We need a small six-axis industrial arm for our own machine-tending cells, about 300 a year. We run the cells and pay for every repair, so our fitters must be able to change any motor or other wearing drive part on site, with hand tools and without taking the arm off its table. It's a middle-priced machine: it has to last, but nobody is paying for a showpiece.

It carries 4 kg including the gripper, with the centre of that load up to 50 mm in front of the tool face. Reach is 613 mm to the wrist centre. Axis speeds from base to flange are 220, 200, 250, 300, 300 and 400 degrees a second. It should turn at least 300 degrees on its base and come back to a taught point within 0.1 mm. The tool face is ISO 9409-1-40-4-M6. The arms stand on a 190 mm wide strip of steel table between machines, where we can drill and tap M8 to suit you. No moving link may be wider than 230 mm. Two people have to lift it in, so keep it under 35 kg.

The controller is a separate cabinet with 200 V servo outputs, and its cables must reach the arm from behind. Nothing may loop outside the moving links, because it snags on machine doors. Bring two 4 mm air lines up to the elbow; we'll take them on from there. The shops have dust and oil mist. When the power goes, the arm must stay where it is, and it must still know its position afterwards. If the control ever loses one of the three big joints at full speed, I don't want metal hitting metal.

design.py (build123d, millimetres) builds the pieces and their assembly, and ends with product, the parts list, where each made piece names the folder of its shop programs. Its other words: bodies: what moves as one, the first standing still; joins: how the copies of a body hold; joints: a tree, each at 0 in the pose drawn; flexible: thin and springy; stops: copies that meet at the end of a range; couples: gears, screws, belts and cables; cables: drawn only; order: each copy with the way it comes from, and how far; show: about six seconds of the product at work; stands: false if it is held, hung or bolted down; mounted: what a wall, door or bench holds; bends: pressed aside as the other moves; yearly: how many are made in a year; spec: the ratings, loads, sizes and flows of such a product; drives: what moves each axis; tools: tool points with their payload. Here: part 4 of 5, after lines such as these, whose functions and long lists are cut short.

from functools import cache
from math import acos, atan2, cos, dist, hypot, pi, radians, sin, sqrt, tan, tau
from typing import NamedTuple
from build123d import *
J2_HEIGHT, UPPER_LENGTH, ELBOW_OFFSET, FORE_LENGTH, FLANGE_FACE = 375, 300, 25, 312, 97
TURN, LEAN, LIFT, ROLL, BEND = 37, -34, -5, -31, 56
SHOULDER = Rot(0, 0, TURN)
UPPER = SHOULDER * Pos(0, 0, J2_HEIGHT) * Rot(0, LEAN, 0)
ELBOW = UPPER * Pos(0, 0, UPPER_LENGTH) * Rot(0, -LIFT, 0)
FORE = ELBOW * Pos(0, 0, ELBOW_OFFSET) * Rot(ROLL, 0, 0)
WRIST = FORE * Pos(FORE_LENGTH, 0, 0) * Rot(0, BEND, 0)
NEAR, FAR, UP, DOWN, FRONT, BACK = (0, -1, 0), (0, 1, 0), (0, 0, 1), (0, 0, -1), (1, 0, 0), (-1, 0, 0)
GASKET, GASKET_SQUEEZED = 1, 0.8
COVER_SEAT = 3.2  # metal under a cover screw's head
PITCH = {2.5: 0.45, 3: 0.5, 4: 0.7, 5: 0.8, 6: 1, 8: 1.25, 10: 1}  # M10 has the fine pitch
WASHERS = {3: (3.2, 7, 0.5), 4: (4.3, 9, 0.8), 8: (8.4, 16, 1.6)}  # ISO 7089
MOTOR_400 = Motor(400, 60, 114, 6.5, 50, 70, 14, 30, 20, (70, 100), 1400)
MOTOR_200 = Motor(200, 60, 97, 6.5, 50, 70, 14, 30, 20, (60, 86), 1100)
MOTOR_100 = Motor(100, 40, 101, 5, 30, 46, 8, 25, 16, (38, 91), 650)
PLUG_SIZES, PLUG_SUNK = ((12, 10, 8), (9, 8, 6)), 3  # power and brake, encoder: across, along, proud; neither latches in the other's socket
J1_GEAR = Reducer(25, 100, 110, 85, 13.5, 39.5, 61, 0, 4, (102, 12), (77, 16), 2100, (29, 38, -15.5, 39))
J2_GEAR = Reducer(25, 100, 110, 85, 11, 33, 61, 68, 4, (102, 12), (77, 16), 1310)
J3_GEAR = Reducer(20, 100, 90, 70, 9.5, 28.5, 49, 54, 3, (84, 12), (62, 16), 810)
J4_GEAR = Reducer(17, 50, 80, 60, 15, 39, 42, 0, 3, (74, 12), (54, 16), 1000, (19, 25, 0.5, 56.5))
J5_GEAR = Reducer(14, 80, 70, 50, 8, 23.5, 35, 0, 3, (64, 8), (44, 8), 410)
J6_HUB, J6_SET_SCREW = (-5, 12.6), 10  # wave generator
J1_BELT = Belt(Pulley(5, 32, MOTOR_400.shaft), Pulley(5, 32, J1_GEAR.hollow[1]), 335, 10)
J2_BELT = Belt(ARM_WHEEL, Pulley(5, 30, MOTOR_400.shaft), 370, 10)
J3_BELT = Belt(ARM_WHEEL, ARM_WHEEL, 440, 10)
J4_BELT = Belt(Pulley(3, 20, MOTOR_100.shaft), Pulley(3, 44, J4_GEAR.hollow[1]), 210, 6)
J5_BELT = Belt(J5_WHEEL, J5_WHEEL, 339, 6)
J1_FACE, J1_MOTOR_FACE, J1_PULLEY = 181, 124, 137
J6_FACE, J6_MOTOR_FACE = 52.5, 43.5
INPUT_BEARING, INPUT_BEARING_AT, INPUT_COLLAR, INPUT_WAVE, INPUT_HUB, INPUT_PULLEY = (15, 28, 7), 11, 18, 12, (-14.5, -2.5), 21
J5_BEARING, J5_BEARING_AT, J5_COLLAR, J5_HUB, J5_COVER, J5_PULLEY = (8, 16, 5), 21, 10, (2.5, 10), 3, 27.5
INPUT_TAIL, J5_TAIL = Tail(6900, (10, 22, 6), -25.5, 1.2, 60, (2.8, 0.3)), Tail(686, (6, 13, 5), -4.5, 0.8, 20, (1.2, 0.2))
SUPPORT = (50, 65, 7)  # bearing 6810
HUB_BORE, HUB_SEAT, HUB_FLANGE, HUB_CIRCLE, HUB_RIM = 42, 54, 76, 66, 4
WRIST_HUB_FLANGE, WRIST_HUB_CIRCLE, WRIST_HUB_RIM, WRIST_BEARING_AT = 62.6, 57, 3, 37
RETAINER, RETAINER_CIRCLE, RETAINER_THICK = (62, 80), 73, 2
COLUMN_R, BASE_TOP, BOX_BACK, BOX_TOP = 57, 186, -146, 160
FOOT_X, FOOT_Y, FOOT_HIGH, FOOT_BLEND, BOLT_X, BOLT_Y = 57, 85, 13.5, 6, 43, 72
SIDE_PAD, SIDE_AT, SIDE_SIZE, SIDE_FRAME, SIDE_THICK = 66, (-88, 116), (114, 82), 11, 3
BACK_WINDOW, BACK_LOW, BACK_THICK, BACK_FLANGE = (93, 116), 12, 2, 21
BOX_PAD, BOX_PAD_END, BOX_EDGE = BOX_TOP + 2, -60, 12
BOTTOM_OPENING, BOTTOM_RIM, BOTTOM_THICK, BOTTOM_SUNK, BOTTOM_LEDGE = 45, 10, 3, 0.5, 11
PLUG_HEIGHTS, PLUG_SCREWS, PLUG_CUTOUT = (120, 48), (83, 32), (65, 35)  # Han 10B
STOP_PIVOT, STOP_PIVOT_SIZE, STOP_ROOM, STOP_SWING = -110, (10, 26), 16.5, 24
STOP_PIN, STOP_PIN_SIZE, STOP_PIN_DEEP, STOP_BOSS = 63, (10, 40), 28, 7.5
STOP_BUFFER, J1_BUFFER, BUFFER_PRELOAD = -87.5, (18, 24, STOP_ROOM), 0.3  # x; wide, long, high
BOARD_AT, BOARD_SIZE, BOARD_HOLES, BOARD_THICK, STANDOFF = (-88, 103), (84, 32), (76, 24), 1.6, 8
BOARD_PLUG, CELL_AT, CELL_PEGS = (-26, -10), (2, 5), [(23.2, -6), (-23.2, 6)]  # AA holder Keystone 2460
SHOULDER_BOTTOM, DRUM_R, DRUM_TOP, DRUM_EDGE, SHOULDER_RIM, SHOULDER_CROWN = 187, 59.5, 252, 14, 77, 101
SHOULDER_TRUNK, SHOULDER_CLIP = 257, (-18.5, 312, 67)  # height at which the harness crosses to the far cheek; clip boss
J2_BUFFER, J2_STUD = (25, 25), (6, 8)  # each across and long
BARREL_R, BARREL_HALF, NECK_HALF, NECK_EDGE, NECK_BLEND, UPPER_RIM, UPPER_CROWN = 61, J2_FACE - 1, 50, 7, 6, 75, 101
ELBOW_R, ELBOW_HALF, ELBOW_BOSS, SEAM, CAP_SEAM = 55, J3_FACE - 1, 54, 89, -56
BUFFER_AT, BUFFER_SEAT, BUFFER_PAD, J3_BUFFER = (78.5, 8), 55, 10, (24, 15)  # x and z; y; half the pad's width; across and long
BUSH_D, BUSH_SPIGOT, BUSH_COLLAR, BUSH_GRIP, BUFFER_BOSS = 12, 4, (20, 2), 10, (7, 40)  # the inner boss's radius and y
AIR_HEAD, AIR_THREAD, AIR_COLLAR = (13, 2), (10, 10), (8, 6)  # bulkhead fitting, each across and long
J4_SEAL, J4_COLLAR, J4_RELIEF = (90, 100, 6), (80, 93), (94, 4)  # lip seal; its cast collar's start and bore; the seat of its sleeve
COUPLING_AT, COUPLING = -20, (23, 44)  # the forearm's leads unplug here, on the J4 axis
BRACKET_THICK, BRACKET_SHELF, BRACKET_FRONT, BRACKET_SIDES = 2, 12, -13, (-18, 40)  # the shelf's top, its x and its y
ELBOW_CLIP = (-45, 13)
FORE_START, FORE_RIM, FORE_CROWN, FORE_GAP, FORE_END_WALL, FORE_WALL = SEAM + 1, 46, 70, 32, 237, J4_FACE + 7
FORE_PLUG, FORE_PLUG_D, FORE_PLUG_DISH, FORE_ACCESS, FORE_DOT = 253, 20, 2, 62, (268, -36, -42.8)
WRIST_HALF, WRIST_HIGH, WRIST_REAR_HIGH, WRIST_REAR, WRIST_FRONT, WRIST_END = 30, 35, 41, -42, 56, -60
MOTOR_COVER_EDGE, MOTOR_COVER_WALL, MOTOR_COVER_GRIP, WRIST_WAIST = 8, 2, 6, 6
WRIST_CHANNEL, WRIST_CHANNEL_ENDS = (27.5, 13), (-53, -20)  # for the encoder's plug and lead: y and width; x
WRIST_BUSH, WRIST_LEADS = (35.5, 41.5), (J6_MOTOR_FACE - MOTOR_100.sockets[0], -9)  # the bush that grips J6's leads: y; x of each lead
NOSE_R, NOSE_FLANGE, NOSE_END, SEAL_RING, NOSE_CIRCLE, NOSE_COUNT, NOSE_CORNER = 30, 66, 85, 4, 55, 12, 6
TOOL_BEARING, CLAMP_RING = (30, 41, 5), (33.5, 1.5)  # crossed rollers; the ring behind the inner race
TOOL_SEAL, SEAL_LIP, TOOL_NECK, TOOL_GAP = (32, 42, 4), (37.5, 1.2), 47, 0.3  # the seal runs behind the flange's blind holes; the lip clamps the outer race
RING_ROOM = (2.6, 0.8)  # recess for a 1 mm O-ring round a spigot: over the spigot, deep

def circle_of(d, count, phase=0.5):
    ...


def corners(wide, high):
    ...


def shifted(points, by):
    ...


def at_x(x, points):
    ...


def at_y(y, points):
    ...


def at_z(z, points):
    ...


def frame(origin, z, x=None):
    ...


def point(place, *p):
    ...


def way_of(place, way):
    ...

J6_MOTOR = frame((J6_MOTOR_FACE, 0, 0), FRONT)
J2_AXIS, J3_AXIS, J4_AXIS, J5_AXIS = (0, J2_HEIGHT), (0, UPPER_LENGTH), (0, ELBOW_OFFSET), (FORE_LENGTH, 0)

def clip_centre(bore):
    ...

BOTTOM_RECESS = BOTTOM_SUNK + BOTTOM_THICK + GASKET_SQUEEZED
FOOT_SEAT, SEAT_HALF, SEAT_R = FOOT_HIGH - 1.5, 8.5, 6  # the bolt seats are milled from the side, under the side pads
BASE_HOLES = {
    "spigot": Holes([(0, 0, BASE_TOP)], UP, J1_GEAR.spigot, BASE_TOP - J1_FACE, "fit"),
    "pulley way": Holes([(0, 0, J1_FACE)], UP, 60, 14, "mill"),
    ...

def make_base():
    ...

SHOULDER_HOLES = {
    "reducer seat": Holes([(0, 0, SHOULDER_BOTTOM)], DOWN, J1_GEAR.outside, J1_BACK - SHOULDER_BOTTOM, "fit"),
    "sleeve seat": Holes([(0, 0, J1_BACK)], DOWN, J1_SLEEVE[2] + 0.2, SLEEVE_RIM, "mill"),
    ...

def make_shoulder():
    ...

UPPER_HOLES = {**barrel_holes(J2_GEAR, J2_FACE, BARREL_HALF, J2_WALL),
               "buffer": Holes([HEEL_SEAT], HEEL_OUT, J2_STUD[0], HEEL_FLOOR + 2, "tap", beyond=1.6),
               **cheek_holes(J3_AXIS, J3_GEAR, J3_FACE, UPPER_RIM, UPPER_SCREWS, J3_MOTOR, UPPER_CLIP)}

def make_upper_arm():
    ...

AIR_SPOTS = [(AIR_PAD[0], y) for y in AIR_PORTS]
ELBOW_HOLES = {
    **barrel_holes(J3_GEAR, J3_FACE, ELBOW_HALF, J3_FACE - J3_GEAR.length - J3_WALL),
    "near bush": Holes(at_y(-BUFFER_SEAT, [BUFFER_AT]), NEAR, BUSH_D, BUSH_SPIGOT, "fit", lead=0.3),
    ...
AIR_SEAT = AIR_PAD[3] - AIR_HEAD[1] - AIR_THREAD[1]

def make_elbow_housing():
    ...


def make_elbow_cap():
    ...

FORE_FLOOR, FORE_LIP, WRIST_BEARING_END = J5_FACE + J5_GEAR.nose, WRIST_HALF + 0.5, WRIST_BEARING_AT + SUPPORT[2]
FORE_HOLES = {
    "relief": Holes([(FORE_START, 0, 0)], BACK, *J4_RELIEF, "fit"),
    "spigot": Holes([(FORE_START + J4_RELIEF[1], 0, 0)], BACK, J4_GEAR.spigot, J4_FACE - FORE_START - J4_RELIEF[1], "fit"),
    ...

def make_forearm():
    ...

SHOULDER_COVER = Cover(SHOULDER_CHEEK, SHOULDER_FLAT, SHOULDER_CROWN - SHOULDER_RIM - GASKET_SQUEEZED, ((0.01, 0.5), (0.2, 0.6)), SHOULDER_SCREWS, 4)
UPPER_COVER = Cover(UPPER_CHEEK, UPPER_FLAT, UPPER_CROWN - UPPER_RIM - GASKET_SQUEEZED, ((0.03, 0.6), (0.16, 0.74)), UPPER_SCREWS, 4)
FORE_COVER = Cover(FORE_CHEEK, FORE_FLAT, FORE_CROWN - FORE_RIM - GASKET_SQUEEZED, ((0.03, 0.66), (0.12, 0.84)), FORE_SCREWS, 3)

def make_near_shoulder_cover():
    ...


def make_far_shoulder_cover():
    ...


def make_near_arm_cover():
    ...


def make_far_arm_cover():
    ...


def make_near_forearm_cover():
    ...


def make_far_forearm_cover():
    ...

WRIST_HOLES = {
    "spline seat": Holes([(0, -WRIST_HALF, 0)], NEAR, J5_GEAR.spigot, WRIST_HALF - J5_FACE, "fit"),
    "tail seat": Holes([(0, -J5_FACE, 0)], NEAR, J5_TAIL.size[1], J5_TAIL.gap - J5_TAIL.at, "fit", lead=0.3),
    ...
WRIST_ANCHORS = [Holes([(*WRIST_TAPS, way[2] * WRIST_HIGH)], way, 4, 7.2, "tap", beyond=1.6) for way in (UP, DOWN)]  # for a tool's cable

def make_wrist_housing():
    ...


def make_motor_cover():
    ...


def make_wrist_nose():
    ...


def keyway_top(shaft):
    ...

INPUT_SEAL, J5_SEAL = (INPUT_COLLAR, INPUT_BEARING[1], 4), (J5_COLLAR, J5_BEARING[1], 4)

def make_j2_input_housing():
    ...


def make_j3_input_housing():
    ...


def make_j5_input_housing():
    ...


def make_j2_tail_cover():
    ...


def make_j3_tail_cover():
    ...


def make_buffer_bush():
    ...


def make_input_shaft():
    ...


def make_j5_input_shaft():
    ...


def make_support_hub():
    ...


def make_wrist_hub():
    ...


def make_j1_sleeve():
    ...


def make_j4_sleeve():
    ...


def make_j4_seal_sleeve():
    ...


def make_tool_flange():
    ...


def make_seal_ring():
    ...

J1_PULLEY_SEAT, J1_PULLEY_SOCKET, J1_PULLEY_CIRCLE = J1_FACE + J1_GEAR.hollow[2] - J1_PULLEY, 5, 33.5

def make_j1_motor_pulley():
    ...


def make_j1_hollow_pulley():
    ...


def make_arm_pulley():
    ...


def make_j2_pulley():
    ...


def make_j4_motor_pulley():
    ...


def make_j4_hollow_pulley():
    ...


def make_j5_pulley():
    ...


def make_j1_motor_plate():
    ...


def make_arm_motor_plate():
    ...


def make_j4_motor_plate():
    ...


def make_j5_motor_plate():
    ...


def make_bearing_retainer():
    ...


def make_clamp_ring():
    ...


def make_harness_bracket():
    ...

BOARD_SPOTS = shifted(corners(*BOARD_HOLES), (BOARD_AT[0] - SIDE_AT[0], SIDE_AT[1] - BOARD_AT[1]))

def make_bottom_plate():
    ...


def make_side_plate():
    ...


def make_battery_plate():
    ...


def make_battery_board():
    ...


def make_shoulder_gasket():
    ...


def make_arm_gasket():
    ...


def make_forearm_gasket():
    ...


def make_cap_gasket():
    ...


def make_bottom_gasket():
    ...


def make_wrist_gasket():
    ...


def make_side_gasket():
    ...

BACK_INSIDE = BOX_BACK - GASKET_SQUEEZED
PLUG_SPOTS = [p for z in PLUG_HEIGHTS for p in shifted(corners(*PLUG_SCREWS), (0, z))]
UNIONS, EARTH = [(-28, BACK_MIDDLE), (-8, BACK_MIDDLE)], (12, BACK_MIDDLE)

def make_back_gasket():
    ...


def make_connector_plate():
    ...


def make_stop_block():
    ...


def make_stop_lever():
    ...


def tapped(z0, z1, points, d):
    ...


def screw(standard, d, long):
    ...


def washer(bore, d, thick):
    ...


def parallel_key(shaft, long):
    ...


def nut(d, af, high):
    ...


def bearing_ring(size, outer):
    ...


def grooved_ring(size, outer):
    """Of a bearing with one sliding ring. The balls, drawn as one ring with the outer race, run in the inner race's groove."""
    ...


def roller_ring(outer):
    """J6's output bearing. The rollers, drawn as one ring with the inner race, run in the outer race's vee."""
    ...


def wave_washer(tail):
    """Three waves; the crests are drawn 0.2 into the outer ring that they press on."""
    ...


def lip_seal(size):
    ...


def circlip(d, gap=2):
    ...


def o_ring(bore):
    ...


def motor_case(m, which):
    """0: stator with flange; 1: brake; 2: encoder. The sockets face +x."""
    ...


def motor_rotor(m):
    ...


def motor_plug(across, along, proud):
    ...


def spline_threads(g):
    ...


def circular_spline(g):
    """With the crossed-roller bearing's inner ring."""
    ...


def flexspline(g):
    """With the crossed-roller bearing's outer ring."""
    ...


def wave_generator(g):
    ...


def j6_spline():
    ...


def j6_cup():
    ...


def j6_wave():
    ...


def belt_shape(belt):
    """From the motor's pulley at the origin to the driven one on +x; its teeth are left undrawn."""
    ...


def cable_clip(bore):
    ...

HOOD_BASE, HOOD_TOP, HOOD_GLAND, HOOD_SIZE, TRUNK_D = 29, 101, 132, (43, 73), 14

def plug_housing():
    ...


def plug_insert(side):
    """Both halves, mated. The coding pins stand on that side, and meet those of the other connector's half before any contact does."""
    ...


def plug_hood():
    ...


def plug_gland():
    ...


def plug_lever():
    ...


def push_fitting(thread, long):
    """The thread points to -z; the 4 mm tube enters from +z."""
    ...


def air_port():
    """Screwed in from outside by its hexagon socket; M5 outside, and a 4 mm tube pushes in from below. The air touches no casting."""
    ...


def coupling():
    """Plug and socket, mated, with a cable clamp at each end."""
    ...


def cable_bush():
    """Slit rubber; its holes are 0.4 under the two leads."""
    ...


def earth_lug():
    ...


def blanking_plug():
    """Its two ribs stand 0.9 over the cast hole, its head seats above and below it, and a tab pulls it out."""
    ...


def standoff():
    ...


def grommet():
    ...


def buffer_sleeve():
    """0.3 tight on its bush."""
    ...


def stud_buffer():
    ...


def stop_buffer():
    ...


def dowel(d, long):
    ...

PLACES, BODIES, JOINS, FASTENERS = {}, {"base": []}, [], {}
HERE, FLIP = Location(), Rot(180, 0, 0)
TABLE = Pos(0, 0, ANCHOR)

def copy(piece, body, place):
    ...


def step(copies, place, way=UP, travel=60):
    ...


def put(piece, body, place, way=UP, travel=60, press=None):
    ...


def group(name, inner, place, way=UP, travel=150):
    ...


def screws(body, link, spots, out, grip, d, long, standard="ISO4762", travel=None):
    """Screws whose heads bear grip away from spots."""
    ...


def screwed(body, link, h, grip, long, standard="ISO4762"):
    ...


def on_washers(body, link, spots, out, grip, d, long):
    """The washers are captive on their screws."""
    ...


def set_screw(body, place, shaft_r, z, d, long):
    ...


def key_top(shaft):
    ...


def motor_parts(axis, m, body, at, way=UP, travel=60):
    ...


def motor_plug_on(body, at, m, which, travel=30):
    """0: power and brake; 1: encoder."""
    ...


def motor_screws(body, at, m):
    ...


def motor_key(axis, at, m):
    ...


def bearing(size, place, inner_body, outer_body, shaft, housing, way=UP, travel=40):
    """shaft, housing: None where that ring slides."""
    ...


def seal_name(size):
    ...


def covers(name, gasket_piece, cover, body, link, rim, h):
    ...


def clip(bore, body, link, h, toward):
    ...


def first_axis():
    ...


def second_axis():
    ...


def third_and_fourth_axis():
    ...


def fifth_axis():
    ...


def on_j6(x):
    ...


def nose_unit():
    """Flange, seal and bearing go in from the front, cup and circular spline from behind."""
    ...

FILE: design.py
def sixth_axis():
    h, at, place = WRIST_HOLES, WRIST * J6_MOTOR * Rot(0, 0, -90), on_j6(J6_FACE)
    wave, GEARS["J6"] = place * Rot(0, 0, -90), place
    motor = [motor_parts("J6", MOTOR_100, "wrist", at), motor_key("J6", at, MOTOR_100), motor_plug_on("wrist", at, MOTOR_100, 1),
             put(f"O-ring {MOTOR_100.pilot}x1", "wrist", at * Pos(0, 0, RING_ROOM[1] / 2), UP, 40)]
    over_motor = [way_of(WRIST, (J6_MOTOR_FACE - MOTOR_100.length - WRIST_REAR - 1, 0, 0)), way_of(WRIST, (-60, 0, 45))]
    found = [*group("J6 motor", motor, at, DOWN, 130), motor_screws("wrist", at, MOTOR_100), motor_plug_on("wrist", at, MOTOR_100, 0, 45),
             {"put": [copy("Wrist gasket", "wrist", WRIST * frame((WRIST_REAR - GASKET, 0, 0), FRONT, FAR))], "path": over_motor}, {"put": [copy("Motor cover", "wrist", WRIST)], "path": over_motor},
             screws("wrist", WRIST, h["cover screws"].spots, BACK, MOTOR_COVER_GRIP, 3, 12, travel=28),
             put("Wrist hub", "wrist", WRIST * frame((0, WRIST_HALF, 0), FAR)), screwed("wrist", WRIST, h["hub screws"], WRIST_HUB_RIM, 10),
             bearing(6810, FORE * frame((FORE_LENGTH, WRIST_BEARING_AT, 0), FAR), "wrist", "forearm", "Wrist hub-1", "Forearm-1"),
             put("Bearing retainer", "forearm", FORE * frame((FORE_LENGTH, WRIST_BEARING_END, 0), FAR)), screwed("forearm", FORE, FORE_HOLES["retainer screws"], RETAINER_THICK, 8),
             put("Cable bush", "wrist", WRIST * frame((0, WRIST_BUSH[0], 0), FAR), UP, 30, "Wrist hub-1"), screwed("wrist", WRIST, WRIST_ANCHORS[1], 0, 6, "ISO7380"),
             put("J6 wave generator", "J6 rotor", wave), set_screw("J6 rotor", wave, key_top(8), J6_SET_SCREW, 3, 4)]
    return [*found, *group("J6 reducer", nose_unit(), place, UP, 50), screwed("wrist", WRIST, h["nose screws"], NOSE_FLANGE - WRIST_FRONT - 4, 12)]


def closing():
    found = [*clip(23, "shoulder", SHOULDER, SHOULDER_HOLES["clip screw"], FRONT), *clip(23, "upper arm", UPPER, UPPER_HOLES["clip screw"], FRONT), *clip(13, "forearm", FORE, FORE_HOLES["clip screw"], UP),
             *covers("shoulder", "Shoulder gasket", SHOULDER_COVER, "shoulder", SHOULDER, SHOULDER_RIM, SHOULDER_HOLES),
             *covers("arm", "Arm gasket", UPPER_COVER, "upper arm", UPPER, UPPER_RIM, UPPER_HOLES),
             *covers("forearm", "Forearm gasket", FORE_COVER, "forearm", FORE, FORE_RIM, FORE_HOLES),
             *[screws("forearm", FORE, [(FORE_PLUG, side * (FORE_CROWN - 2.5), 0)], (0, side, 0), 0, 8, 10, "ISO7380") for side in (-1, 1)],
             put("Cap gasket", "elbow", ELBOW * frame((CAP_SEAM - GASKET, 0, 0), FRONT, FAR), DOWN), put("Elbow cap", "elbow", ELBOW, BACK),
             screwed("elbow", ELBOW, ELBOW_HOLES["cap"], GASKET_SQUEEZED + COVER_SEAT, 12)]
    near, far = (frame((SIDE_AT[0], side * SIDE_PAD, SIDE_AT[1]), (0, side, 0)) for side in (-1, 1))
    lid = far * Pos(0, 0, GASKET_SQUEEZED)
    board = [put("Battery plate", "base", lid), *[put("Standoff", "base", lid * Pos(x, y, SIDE_THICK) * FLIP, DOWN, 20, "Battery plate-1") for x, y in BOARD_SPOTS],
             put("Battery board", "base", BOARD), screws("base", BOARD, at_z(BOARD_THICK, corners(*BOARD_HOLES)), UP, 0, 3, 5)]
    found += [put("Side gasket", "base", near), put("Side plate", "base", near * Pos(0, 0, GASKET_SQUEEZED)), put("Side gasket", "base", far), *group("battery", board, far, UP, 50),
              *[screwed("base", HERE, BASE_HOLES[side], GASKET_SQUEEZED + SIDE_THICK, 10, "ISO10642") for side in ("near side", "far side")]]
    outside, inside = BACK_INSIDE - BACK_THICK, lambda piece, spots: step([copy(piece, "base", frame(spot, FRONT)) for spot in at_x(BACK_INSIDE, spots)], HERE, FRONT, 20)
    back = [put("Connector plate", "base", HERE)]
    for z, name in zip(PLUG_HEIGHTS, CONNECTORS):
        at = frame((outside, 0, z), BACK)
        back.append(step([copy(f"{name} {part}", "base", at) for part in ("housing", "insert", "hood", "gland", "lever")], at))
    back += [screws("base", HERE, at_x(outside, PLUG_SPOTS), BACK, 4, 4, 12), inside("Lock nut M4", PLUG_SPOTS),
             put("Earth stud", "base", frame((outside, *EARTH), BACK)), put("Earth lock washer", "base", EARTH_SEAT, UP, 20),
             *[put("Earth lug", "base", lug, UP, 20) for lug in STUD_LUGS], put("Nut M4", "base", EARTH_SEAT * Pos(0, 0, 2.1), UP, 20),
             step([copy("Air union", "base", frame(spot, BACK)) for spot in at_x(outside, UNIONS)], HERE, BACK), inside("Nut M10", UNIONS)]
    bolts = at_z(FOOT_SEAT, corners(2 * BOLT_X, 2 * BOLT_Y))
    return found + [put("Back gasket", "base", frame((BOX_BACK - GASKET, 0, 0), FRONT, FAR), DOWN), *group("connectors", back, HERE, BACK, 60),
                    screwed("base", HERE, BASE_HOLES["back"], GASKET_SQUEEZED + BACK_THICK, 10, "ISO7380"), screwed("base", HERE, BASE_HOLES["back top"], BACK_THICK, 8, "ISO7380"),
                    put("Bottom gasket", "base", Pos(0, 0, BOTTOM_RECESS - GASKET), DOWN), put("Bottom plate", "base", Pos(0, 0, BOTTOM_SUNK), DOWN),
                    screwed("base", HERE, BASE_HOLES["bottom screws"], GASKET_SQUEEZED + BOTTOM_THICK, 10, "ISO10642"), *on_washers("base", HERE, bolts, UP, 0, 8, 25)]


MOTORS, BELTS, GEARS = {}, {}, {}
BOARD = frame((BOARD_AT[0], SIDE_PAD + GASKET_SQUEEZED + SIDE_THICK - STANDOFF, BOARD_AT[1]), NEAR)
EARTH_SEAT, EARTH_POST_SEAT = frame((BACK_INSIDE, *EARTH), FRONT, FAR), frame(BASE_HOLES["earth"].spots[0], DOWN, NEAR)
STUD_LUGS = [EARTH_SEAT * Pos(0, 0, 0.5), EARTH_SEAT * Pos(0, 0, 1.3) * Rot(0, 0, 135)]
# The robot's half of the power connector has pins and that of the encoder connector sockets, and their coding pins stand on opposite sides
CONNECTORS = {"Connector": "power, 42 pins 10 A 250 V, coded A", "Encoder connector": "signal, 42 gold sockets 24 V, coded B"}
ORDER = [*first_axis(), *second_axis(), *third_and_fourth_axis(), *fifth_axis(), *sixth_axis(), *closing()]


# ======== Harness ========

POWER_D, SIGNAL_D, AIR_D, WIRE_D, BEND_RATIO, BUNDLE_BEND = 5, 4, 4, 2.5, 3.1, 24
INSERT_END, CHANNEL, CHANNEL_END, RISER = BACK_INSIDE - BACK_THICK + 10, -36, -50, 96
LINKS = {"base": HERE, "shoulder": SHOULDER, "upper arm": UPPER, "elbow": ELBOW, "forearm": FORE, "wrist": WRIST}


def on(body, *points, bend=None):
    """Corners of a cable's way: body, point, and the radius of its bend if that is not the cable's own."""
    return [(body, (LINKS[body] * Pos(p)).position, bend) for p in points]


def in_clip(bore, clip_spot, toward, out=FAR):
    across, up = clip_centre(bore)
    return tuple(Vector(clip_spot) + Vector(toward) * across + Vector(out) * up)


SHOULDER_RUN, ARM_RUN = (in_clip(23, h["clip screw"].spots[0], FRONT) for h in (SHOULDER_HOLES, UPPER_HOLES))
ELBOW_RUN = in_clip(23, (*ELBOW_CLIP, BRACKET_SHELF - BRACKET_THICK), FAR, DOWN)
FORE_RUN = in_clip(13, FORE_HOLES["clip screw"].spots[0], UP)

TRUNK = [*on("base", (0, 0, RISER)), *on("shoulder", (0, 0, SHOULDER_TRUNK), (0, SHOULDER_RUN[1], SHOULDER_TRUNK), (0, SHOULDER_RUN[1], J2_HEIGHT)),
         *on("upper arm", (0, 14, 0), (-26, 14, 78), (-38, ARM_RUN[1], 141), (*ARM_RUN[:2], 195), (*ARM_RUN[:2], 240), (0, ARM_RUN[1], UPPER_LENGTH)),
         *on("elbow", (0, *ELBOW_RUN[1:]), (-71, *ELBOW_RUN[1:]), (-71, *J4_AXIS), (COUPLING_AT - COUPLING[1] / 2, *J4_AXIS), bend=19.5)]
FORE_TRUNK = [*on("elbow", (COUPLING_AT + COUPLING[1] / 2, *J4_AXIS)), *on("forearm", (120, 0, 0), (135, *FORE_RUN[1:]), (250, *FORE_RUN[1:]))]


def lane(trunk, side, count, past):
    """The way of the cable that starts so far beside a trunk's middle: it leaves the trunk so far past that corner."""
    found, go = [(trunk[0][0], trunk[0][1] + side, None)], (trunk[1][1] - trunk[0][1]).normalized()
    for (body, corner, bend), (_, after, _) in zip(trunk[1:count + 1], trunk[2:]):
        come, go = go, (after - corner).normalized()
        mitred = side - come * (side.dot(come + go) / come.dot(come + go))
        found.append((body, corner + mitred, (bend or BUNDLE_BEND) - side.dot((go - come * go.dot(come)).normalized())))
        side = mitred - go * mitred.dot(go)
    return found + [(trunk[count + 1][0], trunk[count][1] + side + go * past, None)]


def cable(d, finish, corners):
    """Straights from corner to corner, joined by arcs."""
    ways = [(b[1] - a[1]).normalized() for a, b in zip(corners, corners[1:])]
    stations = [(corners[0][0], corners[0][1], ways[0])]
    for (body, corner, r), come, go in zip(corners[1:], ways, ways[1:]):
        reach = (r or BEND_RATIO * d) * tan(radians(come.get_angle(go)) / 2)
        stations += [(body, corner - come * reach, come), (body, corner + go * reach, go)] if reach > 0.5 else [(body, corner, go)]
    stations.append((corners[-1][0], corners[-1][1], ways[-1]))
    return {"d": d, "finish": finish, "through": [[body, point(TABLE, p), way_of(HERE, way)] for body, p, way in stations]}


def past_motor(d, start, y):
    """From a contact or union, sideways into the channel beside the J1 motor."""
    x, y0, z = start
    r = BEND_RATIO * d + 0.5
    turn = acos(max(0.0, 1 - abs(y - y0) / (2 * r)))
    reach = r * tan(turn / 2)
    return on("base", start, (x + reach, y0, z), (x + reach * (1 + 2 * cos(turn)), y, z))


def from_base(d, start, row, b):
    y = CHANNEL - 5.5 * row
    return [*past_motor(d, start, y), *on("base", (CHANNEL_END, y, start[2]), (*b.lane, min(start[2], RISER) - 5 * row)), *lane(TRUNK, Vector(*b.lane), b.corner, b.past)[1:]]


def into_plug(axis, which, way, lead):
    """The last two corners: way is that of the face where the cable enters, in the plug's own frame."""
    _, _, body, at, m = MOTORS[axis]
    across, along, proud = PLUG_SIZES[which]
    plug, face = at * Pos(m.side / 2 + proud / 2, 0, -m.sockets[which]), abs(Vector(way).dot(Vector(proud, across, along))) / 2
    return [(body, (plug * Pos(Vector(way) * (face + out))).position, None) for out in (lead, 0)]


class Branch(NamedTuple):
    """A lead keeps its lane through the clip on its motor's link, and only then leaves the trunk, in a slack loop back to its plug."""
    lane: tuple
    corner: int  # of the trunk, before that clip
    past: float
    loop: tuple = ()
    face: tuple = ()  # of the plug
    straight: float = 0  # ahead of that face


RING, CORE = circle_of(16.6, 8), circle_of(7.4, 4)
PLUG_END, PLUG_LEFT, PLUG_RIGHT, PLUG_FRONT, PLUG_REAR = FRONT, FAR, NEAR, UP, DOWN
LEADS = ((POWER_D, "#d9731a plastic"), (SIGNAL_D, "#2f7d3b plastic"))
SHOULDER_CORNER, ARM_CORNER, ELBOW_CORNER = 2, 7, 10
TO_COUPLING = (len(TRUNK) - 2, (TRUNK[-1][1] - TRUNK[-2][1]).length)
# Power, then encoder
BRANCHES = {"J2": (Branch(RING[4], SHOULDER_CORNER, 81, ((-41, 82, 338), (-41, 82, 305), (-16.5, 80, 275)), PLUG_LEFT, 16),
                   Branch(RING[3], SHOULDER_CORNER, 88, ((-48, 87, 345), (-48, 87, 290), (-28, 84, 256)), PLUG_REAR, 15)),
            "J3": (Branch(RING[6], ARM_CORNER, 46, ((-68, 78, 241), (-62, 76, 162), (-60, 41, 162), (-5.5, 41, 158)), PLUG_LEFT, 16),
                   Branch(RING[5], ARM_CORNER, 50, ((-72, 85, 245), (-66, 83, 148), (-62, 42, 148)), PLUG_REAR, 18)),
            "J4": (Branch(RING[0], ELBOW_CORNER, 66, ((-64, 30, -47),), PLUG_RIGHT, 18.5),
                   Branch(RING[7], ELBOW_CORNER, 76, (), PLUG_REAR, 15)),
            "J5": (Branch(CORE[0], *TO_COUPLING), Branch(CORE[1], *TO_COUPLING)),
            "J6": (Branch(CORE[3], *TO_COUPLING), Branch(CORE[2], *TO_COUPLING))}
AIR_BRANCHES = (Branch(RING[1], ELBOW_CORNER, 73, ((-73, -14, -4),)), Branch(RING[2], ELBOW_CORNER, 64, ((-64, -5, -4),)))


def motor_cables():
    found = []
    for which, ((d, finish), z, lead) in enumerate(zip(LEADS, (PLUG_HEIGHTS[0] - 13, PLUG_HEIGHTS[1]), (48, 19))):
        found.append(cable(d, finish, [*past_motor(d, (INSERT_END, 22, z), (MOTOR_400.side + PLUG_SIZES[which][2]) / 2), *into_plug("J1", which, PLUG_FRONT, lead)]))
        for k, (axis, both) in enumerate(BRANCHES.items()):
            start, b = (INSERT_END, -15 - 5.5 * (k % 3), z + 6 * (k // 3)), both[which]
            to_plug = [*on(MOTORS[axis][2], *b.loop), *into_plug(axis, which, b.face, b.straight)] if b.face else []
            found.append(cable(d, finish, [*from_base(d, start, k % 3, b), *to_plug]))
    return found


def forearm_cables():
    """All four twist between the coupling and the forearm's clip. Beyond it J5's turn back to their motor,
    and J6's lie in a loop round the J5 axis, which winds and unwinds between the clip and the wrist's bush."""
    def to_clip(k, past):
        return lane(FORE_TRUNK, Vector(way_of(FORE, (0, *CORE[k]))), 2, past)

    def loop(which, y, last_corner):
        return [*on("forearm", *at_y(y, shifted([(30, 28), (30, -30), (-40, -30)], J5_AXIS))), *on("wrist", *at_y(y, [last_corner, (WRIST_LEADS[which], 0)]))]
    channel = WRIST_CHANNEL[0] - 4.5
    ways = [[*to_clip(2, 117), *on("forearm", (252, 44, -25), (136, 44, -25)), *into_plug("J5", 0, PLUG_END, 17)],
            [*to_clip(3, 113), *on("forearm", (246, 50, -25), (128, 50, -25)), *into_plug("J5", 1, PLUG_END, 24.5)],
            [*to_clip(0, 130), *loop(0, 59, (-34, -25)), *into_plug("J6", 0, PLUG_END, 1)[1:]],
            [*to_clip(1, 130), *loop(1, 54, (-27, -27)), *on("wrist", (WRIST_LEADS[1], channel, 0)), *into_plug("J6", 1, PLUG_FRONT, 1)[1:]]]
    return [cable(*LEADS[k % 2], way) for k, way in enumerate(ways)]


def air_tubes():
    """Beyond the elbow's clip they turn back under the bracket, and rise on either side of the forearm's leads."""
    mouth = AIR_SEAT - AIR_COLLAR[1]
    return [cable(AIR_D, "#3b7fd1 plastic", [*from_base(AIR_D, (BACK_INSIDE - BACK_THICK + 12, *union), row, b),
                                             *on("elbow", *b.loop, (x - 26, y, b.loop[-1][2]), (x - 26, y, mouth - 14), (x, y, mouth - 14), (x, y, mouth))])
            for union, (x, y), row, b in zip(UNIONS, AIR_SPOTS, (1, 0), AIR_BRANCHES)]


def base_wires():
    x, y, z = point(BOARD, *BOARD_PLUG, BOARD_THICK + 7)
    top, earth = PLUG_HEIGHTS[0] - 4, "#9bbf2a plastic"
    feed, strap, casting = ([point(lug, 12 + lead, 0, 2.2) for lead in (10, 0)] for lug in (*STUD_LUGS, EARTH_POST_SEAT * Pos(0, 0, 0.5)))
    return [cable(WIRE_D, "red plastic", on("base", (x, y, z), (x, 42, z), (x, 42, z - 22), (INSERT_END + 9, 26, PLUG_HEIGHTS[1] + 12), (INSERT_END, 26, PLUG_HEIGHTS[1] + 12))),
            cable(WIRE_D, earth, on("base", (INSERT_END, 29, top), (INSERT_END + 12, 29, top), (INSERT_END + 12, 39, top - 13), *feed)),
            cable(WIRE_D, earth, on("base", casting[1], (casting[0][0], 4, casting[0][2]), (INSERT_END + 11, -3, top - 16), *strap))]


def trunk_cables():
    x, low = BACK_INSIDE - BACK_THICK - HOOD_GLAND, TRUNK_D / 2
    runs = ([(-665, 78, low), (-750, 80, low), (-810, 60, low)], [(-560, 30, low), (-710, 38, low), (-795, 31, low)])
    return [cable(TRUNK_D, "black rubber", on("base", (x + 5, 0, z), (x - 45, 0, z), *run, bend=200)) for z, run in zip(PLUG_HEIGHTS, runs)]


def copies(name, piece):
    return [TABLE * place * piece for place in PLACES[name]]


def fasteners(name):
    return copies(name, screw(*FASTENERS[name]))


if __name__ == "__main__":
    assembly = Compound(children=[
        *copies("Base", make_base()),  # Base
        *copies("Shoulder", make_shoulder()),  # Shoulder
        *copies("Upper arm", make_upper_arm()),  # Upper arm
        *copies("Elbow housing", make_elbow_housing()),  # Elbow housing
        *copies("Elbow cap", make_elbow_cap()),  # Elbow cap
        *copies("Forearm", make_forearm()),  # Forearm
        *copies("Near shoulder cover", make_near_shoulder_cover()),  # Near shoulder cover
        *copies("Far shoulder cover", make_far_shoulder_cover()),  # Far shoulder cover
        *copies("Near arm cover", make_near_arm_cover()),  # Near arm cover
        *copies("Far arm cover", make_far_arm_cover()),  # Far arm cover
        *copies("Near forearm cover", make_near_forearm_cover()),  # Near forearm cover
        *copies("Far forearm cover", make_far_forearm_cover()),  # Far forearm cover
        *copies("Wrist housing", make_wrist_housing()),  # Wrist housing
        *copies("Motor cover", make_motor_cover()),  # Motor cover
        *copies("Wrist nose", make_wrist_nose()),  # Wrist nose
        *copies("J2 input housing", make_j2_input_housing()),  # J2 input housing
        *copies("J3 input housing", make_j3_input_housing()),  # J3 input housing
        *copies("J5 input housing", make_j5_input_housing()),  # J5 input housing
        *copies("J2 tail cover", make_j2_tail_cover()),  # J2 tail cover
        *copies("J3 tail cover", make_j3_tail_cover()),  # J3 tail cover
        *copies("Buffer bush", make_buffer_bush()),  # Buffer bush
        *copies("Input shaft", make_input_shaft()),  # Input shaft
        *copies("J5 input shaft", make_j5_input_shaft()),  # J5 input shaft
        *copies("Support hub", make_support_hub()),  # Support hub
        *copies("Wrist hub", make_wrist_hub()),  # Wrist hub
        *copies("J1 sleeve", make_j1_sleeve()),  # J1 sleeve
        *copies("J4 sleeve", make_j4_sleeve()),  # J4 sleeve
        *copies("J4 seal sleeve", make_j4_seal_sleeve()),  # J4 seal sleeve
        *copies("Tool flange", make_tool_flange()),  # Tool flange
        *copies("Seal ring", make_seal_ring()),  # Seal ring
        *copies("J1 motor pulley", make_j1_motor_pulley()),  # J1 motor pulley
        *copies("J1 hollow pulley", make_j1_hollow_pulley()),  # J1 hollow pulley
        *copies("Arm pulley", make_arm_pulley()),  # Arm pulley
        *copies("J2 pulley", make_j2_pulley()),  # J2 pulley
        *copies("J4 motor pulley", make_j4_motor_pulley()),  # J4 motor pulley
        *copies("J4 hollow pulley", make_j4_hollow_pulley()),  # J4 hollow pulley
        *copies("J5 pulley", make_j5_pulley()),  # J5 pulley
        *copies("J1 motor plate", make_j1_motor_plate()),  # J1 motor plate
        *copies("Arm motor plate", make_arm_motor_plate()),  # Arm motor plate
        *copies("J4 motor plate", make_j4_motor_plate()),  # J4 motor plate
        *copies("J5 motor plate", make_j5_motor_plate()),  # J5 motor plate
        *copies("Bearing retainer", make_bearing_retainer()),  # Bearing retainer
        *copies("Clamp ring", make_clamp_ring()),  # Clamp ring
        *copies("Harness bracket", make_harness_bracket()),  # Harness bracket
        *copies("Bottom plate", make_bottom_plate()),  # Bottom plate
        *copies("Side plate", make_side_plate()),  # Side plate
        *copies("Battery plate", make_battery_plate()),  # Battery plate
        *copies("Battery board", make_battery_board()),  # Battery board
        *copies("Shoulder gasket", make_shoulder_gasket()),  # Shoulder gasket
        *copies("Arm gasket", make_arm_gasket()),  # Arm gasket
        *copies("Forearm gasket", make_forearm_gasket()),  # Forearm gasket
        *copies("Cap gasket", make_cap_gasket()),  # Cap gasket
        *copies("Side gasket", make_side_gasket()),  # Side gasket
        *copies("Back gasket", make_back_gasket()),  # Back gasket
        *copies("Bottom gasket", make_bottom_gasket()),  # Bottom gasket
        *copies("Wrist gasket", make_wrist_gasket()),  # Wrist gasket
        *copies("Connector plate", make_connector_plate()),  # Connector plate
        *copies("Stop block", make_stop_block()),  # Stop block
        *copies("Stop lever", make_stop_lever()),  # Stop lever
        *copies("100 W brake", motor_case(MOTOR_100, 1)),  # 100 W brake
        *copies("100 W encoder", motor_case(MOTOR_100, 2)),  # 100 W encoder
        *copies("100 W rotor", motor_rotor(MOTOR_100)),  # 100 W rotor
        *copies("100 W stator", motor_case(MOTOR_100, 0)),  # 100 W stator
        *copies("200 W brake", motor_case(MOTOR_200, 1)),  # 200 W brake
        *copies("200 W encoder", motor_case(MOTOR_200, 2)),  # 200 W encoder
        *copies("200 W rotor", motor_rotor(MOTOR_200)),  # 200 W rotor
        *copies("200 W stator", motor_case(MOTOR_200, 0)),  # 200 W stator
        *copies("400 W brake", motor_case(MOTOR_400, 1)),  # 400 W brake
        *copies("400 W encoder", motor_case(MOTOR_400, 2)),  # 400 W encoder
        *copies("400 W rotor", motor_rotor(MOTOR_400)),  # 400 W rotor
        *copies("400 W stator", motor_case(MOTOR_400, 0)),  # 400 W stator
        *copies("Air union", push_fitting(10, 12)),  # Air union
        *copies("Bearing 3005 inner ring", roller_ring(False)),  # Bearing 3005 inner ring
        *copies("Bearing 3005 outer ring", roller_ring(True)),  # Bearing 3005 outer ring
        *copies("Bearing 6810 inner ring", grooved_ring(SUPPORT, False)),  # Bearing 6810 inner ring
        *copies("Bearing 6810 outer ring", grooved_ring(SUPPORT, True)),  # Bearing 6810 outer ring
        *copies("Bearing 686 inner ring", grooved_ring(J5_TAIL.size, False)),  # Bearing 686 inner ring
        *copies("Bearing 686 outer ring", grooved_ring(J5_TAIL.size, True)),  # Bearing 686 outer ring
        *copies("Bearing 688 inner ring", bearing_ring(J5_BEARING, False)),  # Bearing 688 inner ring
        *copies("Bearing 688 outer ring", bearing_ring(J5_BEARING, True)),  # Bearing 688 outer ring
        *copies("Bearing 6900 inner ring", grooved_ring(INPUT_TAIL.size, False)),  # Bearing 6900 inner ring
        *copies("Bearing 6900 outer ring", grooved_ring(INPUT_TAIL.size, True)),  # Bearing 6900 outer ring
        *copies("Bearing 6902 inner ring", bearing_ring(INPUT_BEARING, False)),  # Bearing 6902 inner ring
        *copies("Bearing 6902 outer ring", bearing_ring(INPUT_BEARING, True)),  # Bearing 6902 outer ring
        *copies("Blanking plug", blanking_plug()),  # Blanking plug
        *copies("Bore circlip 16", circlip(16)),  # Bore circlip 16
        *copies("Bore circlip 28", circlip(28)),  # Bore circlip 28
        *copies("Bore circlip 65", circlip(65, 8)),  # Bore circlip 65
        *copies("Cable bush", cable_bush()),  # Cable bush
        *copies("Cable clip 13", cable_clip(13)),  # Cable clip 13
        *copies("Cable clip 23", cable_clip(23)),  # Cable clip 23
        *copies("Connector gland", plug_gland()),  # Connector gland
        *copies("Connector hood", plug_hood()),  # Connector hood
        *copies("Connector housing", plug_housing()),  # Connector housing
        *copies("Connector insert", plug_insert(1)),  # Connector insert
        *copies("Connector lever", plug_lever()),  # Connector lever
        *copies("Earth lock washer", washer(4.3, 8, 0.5)),  # Earth lock washer
        *copies("Earth lug", earth_lug()),  # Earth lug
        *copies("Earth stud", screw("ISO4762", 4, 10)),  # Earth stud
        *copies("Encoder connector gland", plug_gland()),  # Encoder connector gland
        *copies("Encoder connector hood", plug_hood()),  # Encoder connector hood
        *copies("Encoder connector housing", plug_housing()),  # Encoder connector housing
        *copies("Encoder connector insert", plug_insert(-1)),  # Encoder connector insert
        *copies("Encoder connector lever", plug_lever()),  # Encoder connector lever
        *copies("Encoder plug", motor_plug(*PLUG_SIZES[1])),  # Encoder plug
        *copies("Forearm coupling", coupling()),  # Forearm coupling
        *copies("Harness grommet", grommet()),  # Harness grommet
        *copies("J1 belt", belt_shape(J1_BELT)),  # J1 belt
        *copies("J1 buffer", stop_buffer()),  # J1 buffer
        *copies("J1 circular spline", circular_spline(J1_GEAR)),  # J1 circular spline
        *copies("J1 flexspline", flexspline(J1_GEAR)),  # J1 flexspline
        *copies("J1 stop pin", dowel(*STOP_PIN_SIZE)),  # J1 stop pin
        *copies("J1 wave generator", wave_generator(J1_GEAR)),  # J1 wave generator
        *copies("J2 belt", belt_shape(J2_BELT)),  # J2 belt
        *copies("J2 buffer", stud_buffer()),  # J2 buffer
        *copies("J2 circular spline", circular_spline(J2_GEAR)),  # J2 circular spline
        *copies("J2 flexspline", flexspline(J2_GEAR)),  # J2 flexspline
        *copies("J2 wave generator", wave_generator(J2_GEAR)),  # J2 wave generator
        *copies("J3 belt", belt_shape(J3_BELT)),  # J3 belt
        *copies("J3 buffer", buffer_sleeve()),  # J3 buffer
        *copies("J3 circular spline", circular_spline(J3_GEAR)),  # J3 circular spline
        *copies("J3 flexspline", flexspline(J3_GEAR)),  # J3 flexspline
        *copies("J3 wave generator", wave_generator(J3_GEAR)),  # J3 wave generator
        *copies("J4 belt", belt_shape(J4_BELT)),  # J4 belt
        *copies("J4 circular spline", circular_spline(J4_GEAR)),  # J4 circular spline
        *copies("J4 flexspline", flexspline(J4_GEAR)),  # J4 flexspline
        *copies("J4 wave generator", wave_generator(J4_GEAR)),  # J4 wave generator
        *copies("J5 belt", belt_shape(J5_BELT)),  # J5 belt
        *copies("J5 circular spline", circular_spline(J5_GEAR)),  # J5 circular spline
        *copies("J5 flexspline", flexspline(J5_GEAR)),  # J5 flexspline
        *copies("J5 wave generator", wave_generator(J5_GEAR)),  # J5 wave generator
        *copies("J6 circular spline", j6_spline()),  # J6 circular spline
        *copies("J6 flexspline", j6_cup()),  # J6 flexspline
        *copies("J6 wave generator", j6_wave()),  # J6 wave generator
        *copies("Key 2x2x16", parallel_key(8, 16)),  # Key 2x2x16
        *copies("Key 2x2x6", parallel_key(8, 6)),  # Key 2x2x6
        *copies("Key 4x4x8", parallel_key(12, 8)),  # Key 4x4x8
        *copies("Key 5x5x10", parallel_key(14, 10)),  # Key 5x5x10
        *copies("Key 5x5x20", parallel_key(14, 20)),  # Key 5x5x20
        *copies("Lip seal 10x16", lip_seal(J5_SEAL)),  # Lip seal 10x16
        *copies("Lip seal 18x28", lip_seal(INPUT_SEAL)),  # Lip seal 18x28
        *copies("Lip seal 32x42", lip_seal(TOOL_SEAL)),  # Lip seal 32x42
        *copies("Lip seal 90x100", lip_seal(J4_SEAL)),  # Lip seal 90x100
        *copies("Lock nut M4", nut(4, 7, 5)),  # Lock nut M4
        *copies("Motor plug", motor_plug(*PLUG_SIZES[0])),  # Motor plug
        *copies("Nut M10", nut(10, 16, 5)),  # Nut M10
        *copies("Nut M4", nut(4, 7, 3.2)),  # Nut M4
        *copies("O-ring 30x1", o_ring(30)),  # O-ring 30x1
        *copies("O-ring 38x1", o_ring(38)),  # O-ring 38x1
        *copies("O-ring 41x1", o_ring(41)),  # O-ring 41x1
        *copies("O-ring 50x1", o_ring(50)),  # O-ring 50x1
        *copies("O-ring 52x1", o_ring(52)),  # O-ring 52x1
        *copies("O-ring 53x1", o_ring(53)),  # O-ring 53x1
        *copies("O-ring 55x1", o_ring(55)),  # O-ring 55x1
        *copies("O-ring 64x1", o_ring(64)),  # O-ring 64x1
        *copies("O-ring 66x1", o_ring(66)),  # O-ring 66x1
        *copies("O-ring 69x1", o_ring(69)),  # O-ring 69x1
        *copies("O-ring 73x1", o_ring(73)),  # O-ring 73x1
        *copies("O-ring 88x1", o_ring(88)),  # O-ring 88x1
        *copies("Push-in fitting", air_port()),  # Push-in fitting
        *copies("Shaft circlip 12", circlip(12)),  # Shaft circlip 12
        *copies("Shaft circlip 15", circlip(15)),  # Shaft circlip 15
        *copies("Shaft circlip 8", circlip(8)),  # Shaft circlip 8
        *copies("Standoff", standoff()),  # Standoff
        *copies("Stop pivot", dowel(*STOP_PIVOT_SIZE)),  # Stop pivot
        *copies("Washer M3", washer(*WASHERS[3])),  # Washer M3
        *copies("Washer M4", washer(*WASHERS[4])),  # Washer M4
        *copies("Washer M8", washer(*WASHERS[8])),  # Washer M8
        *copies("Wave washer 13", wave_washer(J5_TAIL)),  # Wave washer 13
        *copies("Wave washer 22", wave_washer(INPUT_TAIL)),  # Wave washer 22
        *fasteners("Countersunk screw M3x10"),  # Countersunk screw M3x10
        *fasteners("Set screw M3x3"),  # Set screw M3x3
        *fasteners("Set screw M3x4"),  # Set screw M3x4
        *fasteners("Set screw M4x6"),  # Set screw M4x6
        *fasteners("Set screw M5x6"),  # Set screw M5x6
        *fasteners("Cap screw M2.5x8"),  # Cap screw M2.5x8
        *fasteners("Cap screw M3x5"),  # Cap screw M3x5
        *fasteners("Cap screw M3x8"),  # Cap screw M3x8
        *fasteners("Cap screw M3x10"),  # Cap screw M3x10
        *fasteners("Cap screw M3x12"),  # Cap screw M3x12
        *fasteners("Cap screw M3x16"),  # Cap screw M3x16
        *fasteners("Cap screw M3x25"),  # Cap screw M3x25
        *fasteners("Cap screw M3x30"),  # Cap screw M3x30
        *fasteners("Cap screw M3x35"),  # Cap screw M3x35
        *fasteners("Cap screw M4x8"),  # Cap screw M4x8
        *fasteners("Cap screw M4x10"),  # Cap screw M4x10
        *fasteners("Cap screw M4x12"),  # Cap screw M4x12
        *fasteners("Cap screw M4x30"),  # Cap screw M4x30
        *fasteners("Cap screw M4x35"),  # Cap screw M4x35
        *fasteners("Cap screw M6x25"),  # Cap screw M6x25
        *fasteners("Cap screw M8x25"),  # Cap screw M8x25
        *fasteners("Button screw M4x6"),  # Button screw M4x6
        *fasteners("Button screw M4x8"),  # Button screw M4x8
        *fasteners("Button screw M4x10"),  # Button screw M4x10
        *fasteners("Button screw M4x12"),  # Button screw M4x12
        *fasteners("Button screw M5x6"),  # Button screw M5x6
        *fasteners("Button screw M8x10"),  # Button screw M8x10
    ])


def made(material, finish, *names):
    return {name: {"folder": name.lower().replace(" ", "_"), "material": material, "finish": finish} for name in names}


def bought(name, material, finish, grams, **more):
    return {"bought": name, "material": material, "finish": finish, "grams": grams, **more}


def motor_pieces(m):
    name = f"AC servo motor {m.watts} W 200 V 3000 rpm, {m.side} square, with shaft seal, 24 V spring brake and 17-bit absolute encoder"
    shares = {"stator": (0.5, "black paint"), "brake": (0.22, "black paint"), "encoder": (0.07, "black plastic"), "rotor": (0.21, "steel")}
    return {f"{m.watts} W {part}": bought(name, "steel", finish, round(share * m.grams)) for part, (share, finish) in shares.items()}


def gear_pieces(axis, name, grams, *threads):
    shares = (0.35, 0.49, 0.16) if "hollow" in name else (0.48, 0.2, 0.32) if "cup" in name else (0.4, 0.49, 0.11)
    return {f"{axis} {part}": bought(name, "steel", "steel", round(share * grams), threads=t) for part, share, t in zip(("circular spline", "flexspline", "wave generator"), shares, threads)}


HEAVY_SERIES = {"J2": ", heavy series, 87 N m rated at 2000 rpm, 140 average, 204 peak", "J4": ", heavy series, 21 N m rated at 2000 rpm, 34 average, 44 peak"}


def hat_pieces(axis, g):
    name = f"strain wave reducer, hat type, size {g.size}, {g.ratio}:1, with crossed-roller bearing" + " and sealed hollow input shaft" * bool(g.hollow) + HEAVY_SERIES.get(axis, "")
    shaft = tapped(g.hollow[2], g.hollow[2] + 8, circle_of(J1_PULLEY_CIRCLE, 4), 3) if g is J1_GEAR else []
    return gear_pieces(axis, name, g.grams, tapped(*spline_threads(g), circle_of(*g.inner), g.screw), [], shaft)


def stud(d, pitch, long):
    return [{"male": True, "d": d, "pitch": pitch, "from": [0, 0, 0], "to": [0, 0, -long]}]


def hinge(name, on, moves, place, way, limits=None, pose=0):
    return {"name": name, "type": "hinge", "on": on, "moves": moves, "at": point(TABLE * place, 0, 0, 0), "axis": way_of(place, way), **({"range": [a - pose for a in limits]} if limits else {})}


class Joint(NamedTuple):
    on: str
    moves: str
    place: Location
    way: tuple
    limits: tuple
    pose: float
    ratio: int
    output: str
    rated: float
    peak: float
    speed: float


# The controller limits all six ranges; the stops stand 1 degree beyond those of J1, J2 and J3.
# Rated torque is at most the reducer's allowed average, and at most 0.7 of the motor's (1.27, 0.64 or 0.32 N m) times the ratio of belt and reducer.
# J2: 1.27 x 1.25 x 100 x 0.7 = 111 N m, at up to 4170 rpm.
AXES = {"J1": Joint("base", "shoulder", Pos(0, 0, J1_FACE), UP, (-170, 170), TURN, -J1_GEAR.ratio, "flexspline", 65, 150, 220),
        "J2": Joint("shoulder", "upper arm", UPPER, FAR, (-85, 120), LEAN, -J2_GEAR.ratio, "flexspline", 100, 200, 200),
        "J3": Joint("upper arm", "elbow", ELBOW, NEAR, (-54, 172), LIFT, -J3_GEAR.ratio, "flexspline", 35, 80, 250),
        "J4": Joint("elbow", "forearm", FORE, FRONT, (-180, 180), ROLL, J4_GEAR.ratio + 1, "circular spline", 15, 40, 300),
        "J5": Joint("forearm", "wrist", WRIST, FAR, (-120, 120), BEND, J5_GEAR.ratio + 1, "circular spline", 7, 22, 300),
        "J6": Joint("wrist", "flange", WRIST * Pos(FLANGE_FACE, 0, 0), FRONT, (-360, 360), 0, -50, "flexspline", 5, 15, 400)}
JOINTS, COUPLES = [{**hinge("stop lever", "base", "stop lever", Pos(STOP_PIVOT, 0, BOX_PAD), UP, (-STOP_SWING, STOP_SWING)), "holds_by": ["J1 buffer-1", "Stop lever-1"]}], []
for axis, j in AXES.items():
    fast = f"{axis} input" if axis in BELTS else f"{axis} rotor"
    JOINTS += [hinge(axis, j.on, j.moves, j.place, j.way, j.limits, j.pose), hinge(fast, j.on, fast, j.place, j.way)]
    COUPLES.append({"follows": fast, "drive": axis, "ratio": j.ratio, "between": [f"{axis} wave generator-1", f"{axis} {j.output}-1"], "unit": True})
    if axis in BELTS:
        JOINTS.append(hinge(f"{axis} rotor", j.on, f"{axis} rotor", MOTORS[axis][3], UP))
        COUPLES.append({"follows": f"{axis} rotor", "drive": fast, "between": list(BELTS[axis][:2]), "belt": BELTS[axis][2]})


def go(seconds, *angles):
    return {"move": {axis: a - j.pose for (axis, j), a in zip(AXES.items(), angles)}, "seconds": seconds}


WHITE = "white paint"
product = {
    "name": "Six-axis industrial arm",
    "yearly": 300,
    "pieces": {
        # The foundry heat-treats the castings to T6 before they are milled
        **made("aluminium A356", WHITE, "Base", "Shoulder", "Upper arm", "Elbow housing", "Elbow cap", "Forearm",
               *[f"{side} {link} cover" for link in ("shoulder", "arm", "forearm") for side in ("Near", "Far")]),
        **made("aluminium 6061-T6", WHITE, "Wrist housing", "Motor cover", "Wrist nose", "Seal ring", "Stop block"),
        **made("aluminium 6061-T6", "anodised aluminium", "J2 input housing", "J3 input housing", "J5 input housing", "J2 tail cover", "J3 tail cover",
               "J1 motor pulley", "J1 hollow pulley", "Arm pulley", "J2 pulley", "J4 motor pulley", "J4 hollow pulley", "J5 pulley", "J4 seal sleeve"),
        **made("aluminium 7075-T6", "anodised aluminium", "Support hub", "Wrist hub"),
        **made("alloy steel 42CrMo4", "steel", "Input shaft", "J5 input shaft"),
        **made("alloy steel 42CrMo4", "blackened steel", "Tool flange", "Buffer bush"),
        **made("spring steel", "steel", "Clamp ring"),
        **made("steel C45", "zinc steel", "Stop lever"),
        **made("acetal (POM)", "white plastic", "J1 sleeve", "J4 sleeve"),
        **made("mild steel S235", "zinc steel", "J1 motor plate", "Arm motor plate", "J4 motor plate", "J5 motor plate", "Bearing retainer", "Harness bracket"),
        **made("aluminium 5052-H32", WHITE, "Bottom plate", "Side plate", "Battery plate", "Connector plate"),
        **made("rubber NBR", "#c8c8c8 rubber", *[f"{place} gasket" for place in ("Shoulder", "Arm", "Forearm", "Cap", "Side", "Back", "Bottom", "Wrist")]),
        **made("FR4", "green", "Battery board"),
        **motor_pieces(MOTOR_400), **motor_pieces(MOTOR_200), **motor_pieces(MOTOR_100),
        **hat_pieces("J1", J1_GEAR), **hat_pieces("J2", J2_GEAR), **hat_pieces("J3", J3_GEAR), **hat_pieces("J4", J4_GEAR), **hat_pieces("J5", J5_GEAR),
        **gear_pieces("J6", "strain wave reducer, cup-type component set without bearing, size 14, 50:1, 5.4 N m rated, 18 peak, rigid hub bored 8", 90, [], [],
                      [{"male": False, "d": 3, "pitch": PITCH[3], "from": [9, 0, J6_SET_SCREW], "to": [keyway_top(8), 0, J6_SET_SCREW]}]),
        **{f"{axis} belt": bought(f"timing belt HTD {b.length}-{b.pitch}M-{b.width}", "rubber CR", "black rubber", round(b.length * b.width * b.pitch / 1300))
           for axis, b in zip(AXES, (J1_BELT, J2_BELT, J3_BELT, J4_BELT, J5_BELT))},
        **{f"Bearing {size} {ring} ring": {"bought": f"BEARING {size}"} for size in (6902, 6900, 688, 686) for ring in ("inner", "outer")},
        **{f"Bearing 6810 {ring} ring": bought("ball bearing 6810-2RS, 50 x 65 x 7", "bearing steel", "steel", grams) for ring, grams in (("inner", 22), ("outer", 30))},
        **{f"Bearing 3005 {ring} ring": bought("slim crossed-roller bearing 3005, {} x {} x {}".format(*TOOL_BEARING), "bearing steel", "steel", 10) for ring in ("inner", "outer")},
        **{f"Wave washer {t.size[1]}": {"bought": f"wave spring washer for a {t.size[1]} bearing bore, {t.strip[1]} thick, {t.newtons} N at {t.gap} high", "material": "spring steel", "finish": "blackened steel", "flexible": True}
           for t in (INPUT_TAIL, J5_TAIL)},
        **{name: {"bought": kind, "material": "spring steel", "finish": "blackened steel", "flexible": True} for name, kind in (
            ("Bore circlip 65", "snap ring SB 65 for a 65 bore, without lugs"), ("Bore circlip 28", "circlip DIN 472 - 28"), ("Bore circlip 16", "circlip for a 16 bore, without lugs"),
            *[(f"Shaft circlip {d}", f"circlip DIN 471 - {d}") for d in (15, 12, 8)])},
        **{seal_name(size): bought("radial shaft seal {} x {} x {}, NBR".format(*size), "rubber NBR", "black rubber", size[1] // 10) for size in (INPUT_SEAL, J5_SEAL, TOOL_SEAL, J4_SEAL)},

        **{name: {"bought": f"ORING {name.split()[1]}"} for name in PLACES if name.startswith("O-ring")},
        **{name: {"bought": f"parallel key DIN 6885 A {name.split()[1]}", "material": "steel C45", "finish": "steel"} for name in PLACES if name.startswith("Key")},
        **{name: {"bought": f"{standard} M{d:g}x{long:g}", "finish": "blackened steel" if standard == "ISO4762" and d < 8 else "stainless steel"} for name, (standard, d, long) in FASTENERS.items()},
        "Button screw M8x10": {"bought": "ISO7380 M8x10", "finish": WHITE},
        **{f"Cable clip {d}": bought(f"nylon cable clip {d}", "PA6", "white plastic", 2) for d in (13, 23)},
        **{f"Washer M{d}": {"bought": f"ISO7089 M{d}"} for d in WASHERS},
        "Nut M4": {"bought": "ISO4032 M4"}, "Lock nut M4": {"bought": "ISO10511 M4"}, "Nut M10": {"bought": "ISO4035 M10x1"},
        "Earth stud": {"bought": "ISO4762 M4x10", "finish": "brass"}, "Earth lug": {"bought": "crimp ring lug M4, 1.5 mm2", "material": "copper", "finish": "tin"},
        "Earth lock washer": {"bought": "serrated lock washer DIN 6798 A 4.3", "material": "spring steel", "finish": "zinc steel"},
        **{name: {"bought": "hardened dowel pin ISO 8734 A {}x{}".format(*size), "material": "bearing steel 100Cr6", "finish": "steel"}
           for name, size in (("J1 stop pin", STOP_PIN_SIZE), ("Stop pivot", STOP_PIVOT_SIZE))},
        "Standoff": {"bought": f"blind self-clinching standoff M3 x {STANDOFF}", "material": "steel", "finish": "zinc steel", "threads": tapped(STANDOFF, STANDOFF - 5, [(0, 0)], 3)},
        "Motor plug": bought("keyed servo motor plug, 6 poles 10 A 250 V", "PA6", "black plastic", 4),
        "Encoder plug": bought("keyed servo encoder plug, 7 poles 1 A 30 V", "PA6", "grey plastic", 2),
        "Forearm coupling": bought("keyed hybrid in-line connector, 12 poles 5 A 250 V with leading earths and 12 screened signal poles", "PA6", "black plastic", 30),
        "J1 buffer": bought("urethane buffer block {} x {} x {}, 95 Shore A (80 MPa)".format(*J1_BUFFER), "TPU", "#9fa59b plastic", 8),
        "J2 buffer": bought("urethane buffer {} x {}, 90 Shore A (36 MPa), on a steel disc with an M6 stud".format(*J2_BUFFER), "TPU", "#9fa59b plastic", 22, threads=stud(J2_STUD[0], PITCH[J2_STUD[0]], J2_STUD[1])),
        "J3 buffer": bought(f"urethane sleeve {J3_BUFFER[0]} x {BUSH_D} x {J3_BUFFER[1]}, 95 Shore A (80 MPa)", "TPU", "#9fa59b plastic", 6),
        "Cable bush": bought(f"slit cable bush {HUB_BORE} for a {POWER_D} and a {SIGNAL_D} mm lead", "rubber EPDM", "black rubber", 9),
        "Harness grommet": bought("slit cable grommet 22 x 28 for 4 mm plate", "rubber EPDM", "black rubber", 4),
        "Blanking plug": bought(f"flanged rubber blanking plug {FORE_ACCESS} with pull tab", "rubber EPDM", "#e8e8e8 rubber", 9),
        "Push-in fitting": bought("push-in bulkhead fitting M10x1, M5 port, for 4 mm tube", "brass", "nickel", 8,
                                  threads=stud(AIR_THREAD[0], PITCH[AIR_THREAD[0]], AIR_THREAD[1]) + tapped(AIR_HEAD[1], AIR_HEAD[1] - 7, [(0, 0)], 5)),
        "Air union": bought("push-in bulkhead union M10x1 for 4 mm tube", "brass", "nickel", 12, threads=stud(10, 1, 12)),
        **{f"{name} {part}": bought(f"heavy-duty connector size 10B, {kind}, with bulkhead housing, locking lever, hood and M25 gland", material, finish, grams)
           for (name, kind), housing in zip(CONNECTORS.items(), ("dark grey paint", "aluminium")) for part, material, finish, grams in (
               ("housing", "aluminium", housing, 85), ("insert", "PC", "grey plastic", 90), ("hood", "aluminium", "aluminium", 130), ("gland", "brass", "nickel", 50), ("lever", "steel", "zinc steel", 18))}},
    "bodies": BODIES,
    # Screws in the drives are grade 12.9, and every screw without a lock nut or washer goes in with threadlocker, which also seals J6's two grease plugs and is left undrawn
    "joins": JOINS,
    "joints": JOINTS,
    "couples": COUPLES,
    "bends": [[f"J1 buffer-{k}", "Stop lever-1"] for k in (1, 2)],
    "stops": [{"joint": "stop lever", "at": side * STOP_SWING, "between": ["Stop lever-1", "Stop block-1"]} for side in (-1, 1)],
    "drives": [{"joint": axis, "by": list(MOTORS[axis][:2]), "rated": j.rated, "peak": j.peak, "speed": j.speed, "brake": True} for axis, j in AXES.items()],
    "tools": [{"on": "Tool flange-1", "at": point(TABLE * WRIST, FLANGE_FACE, 0, 0), "payload_kg": 4}],
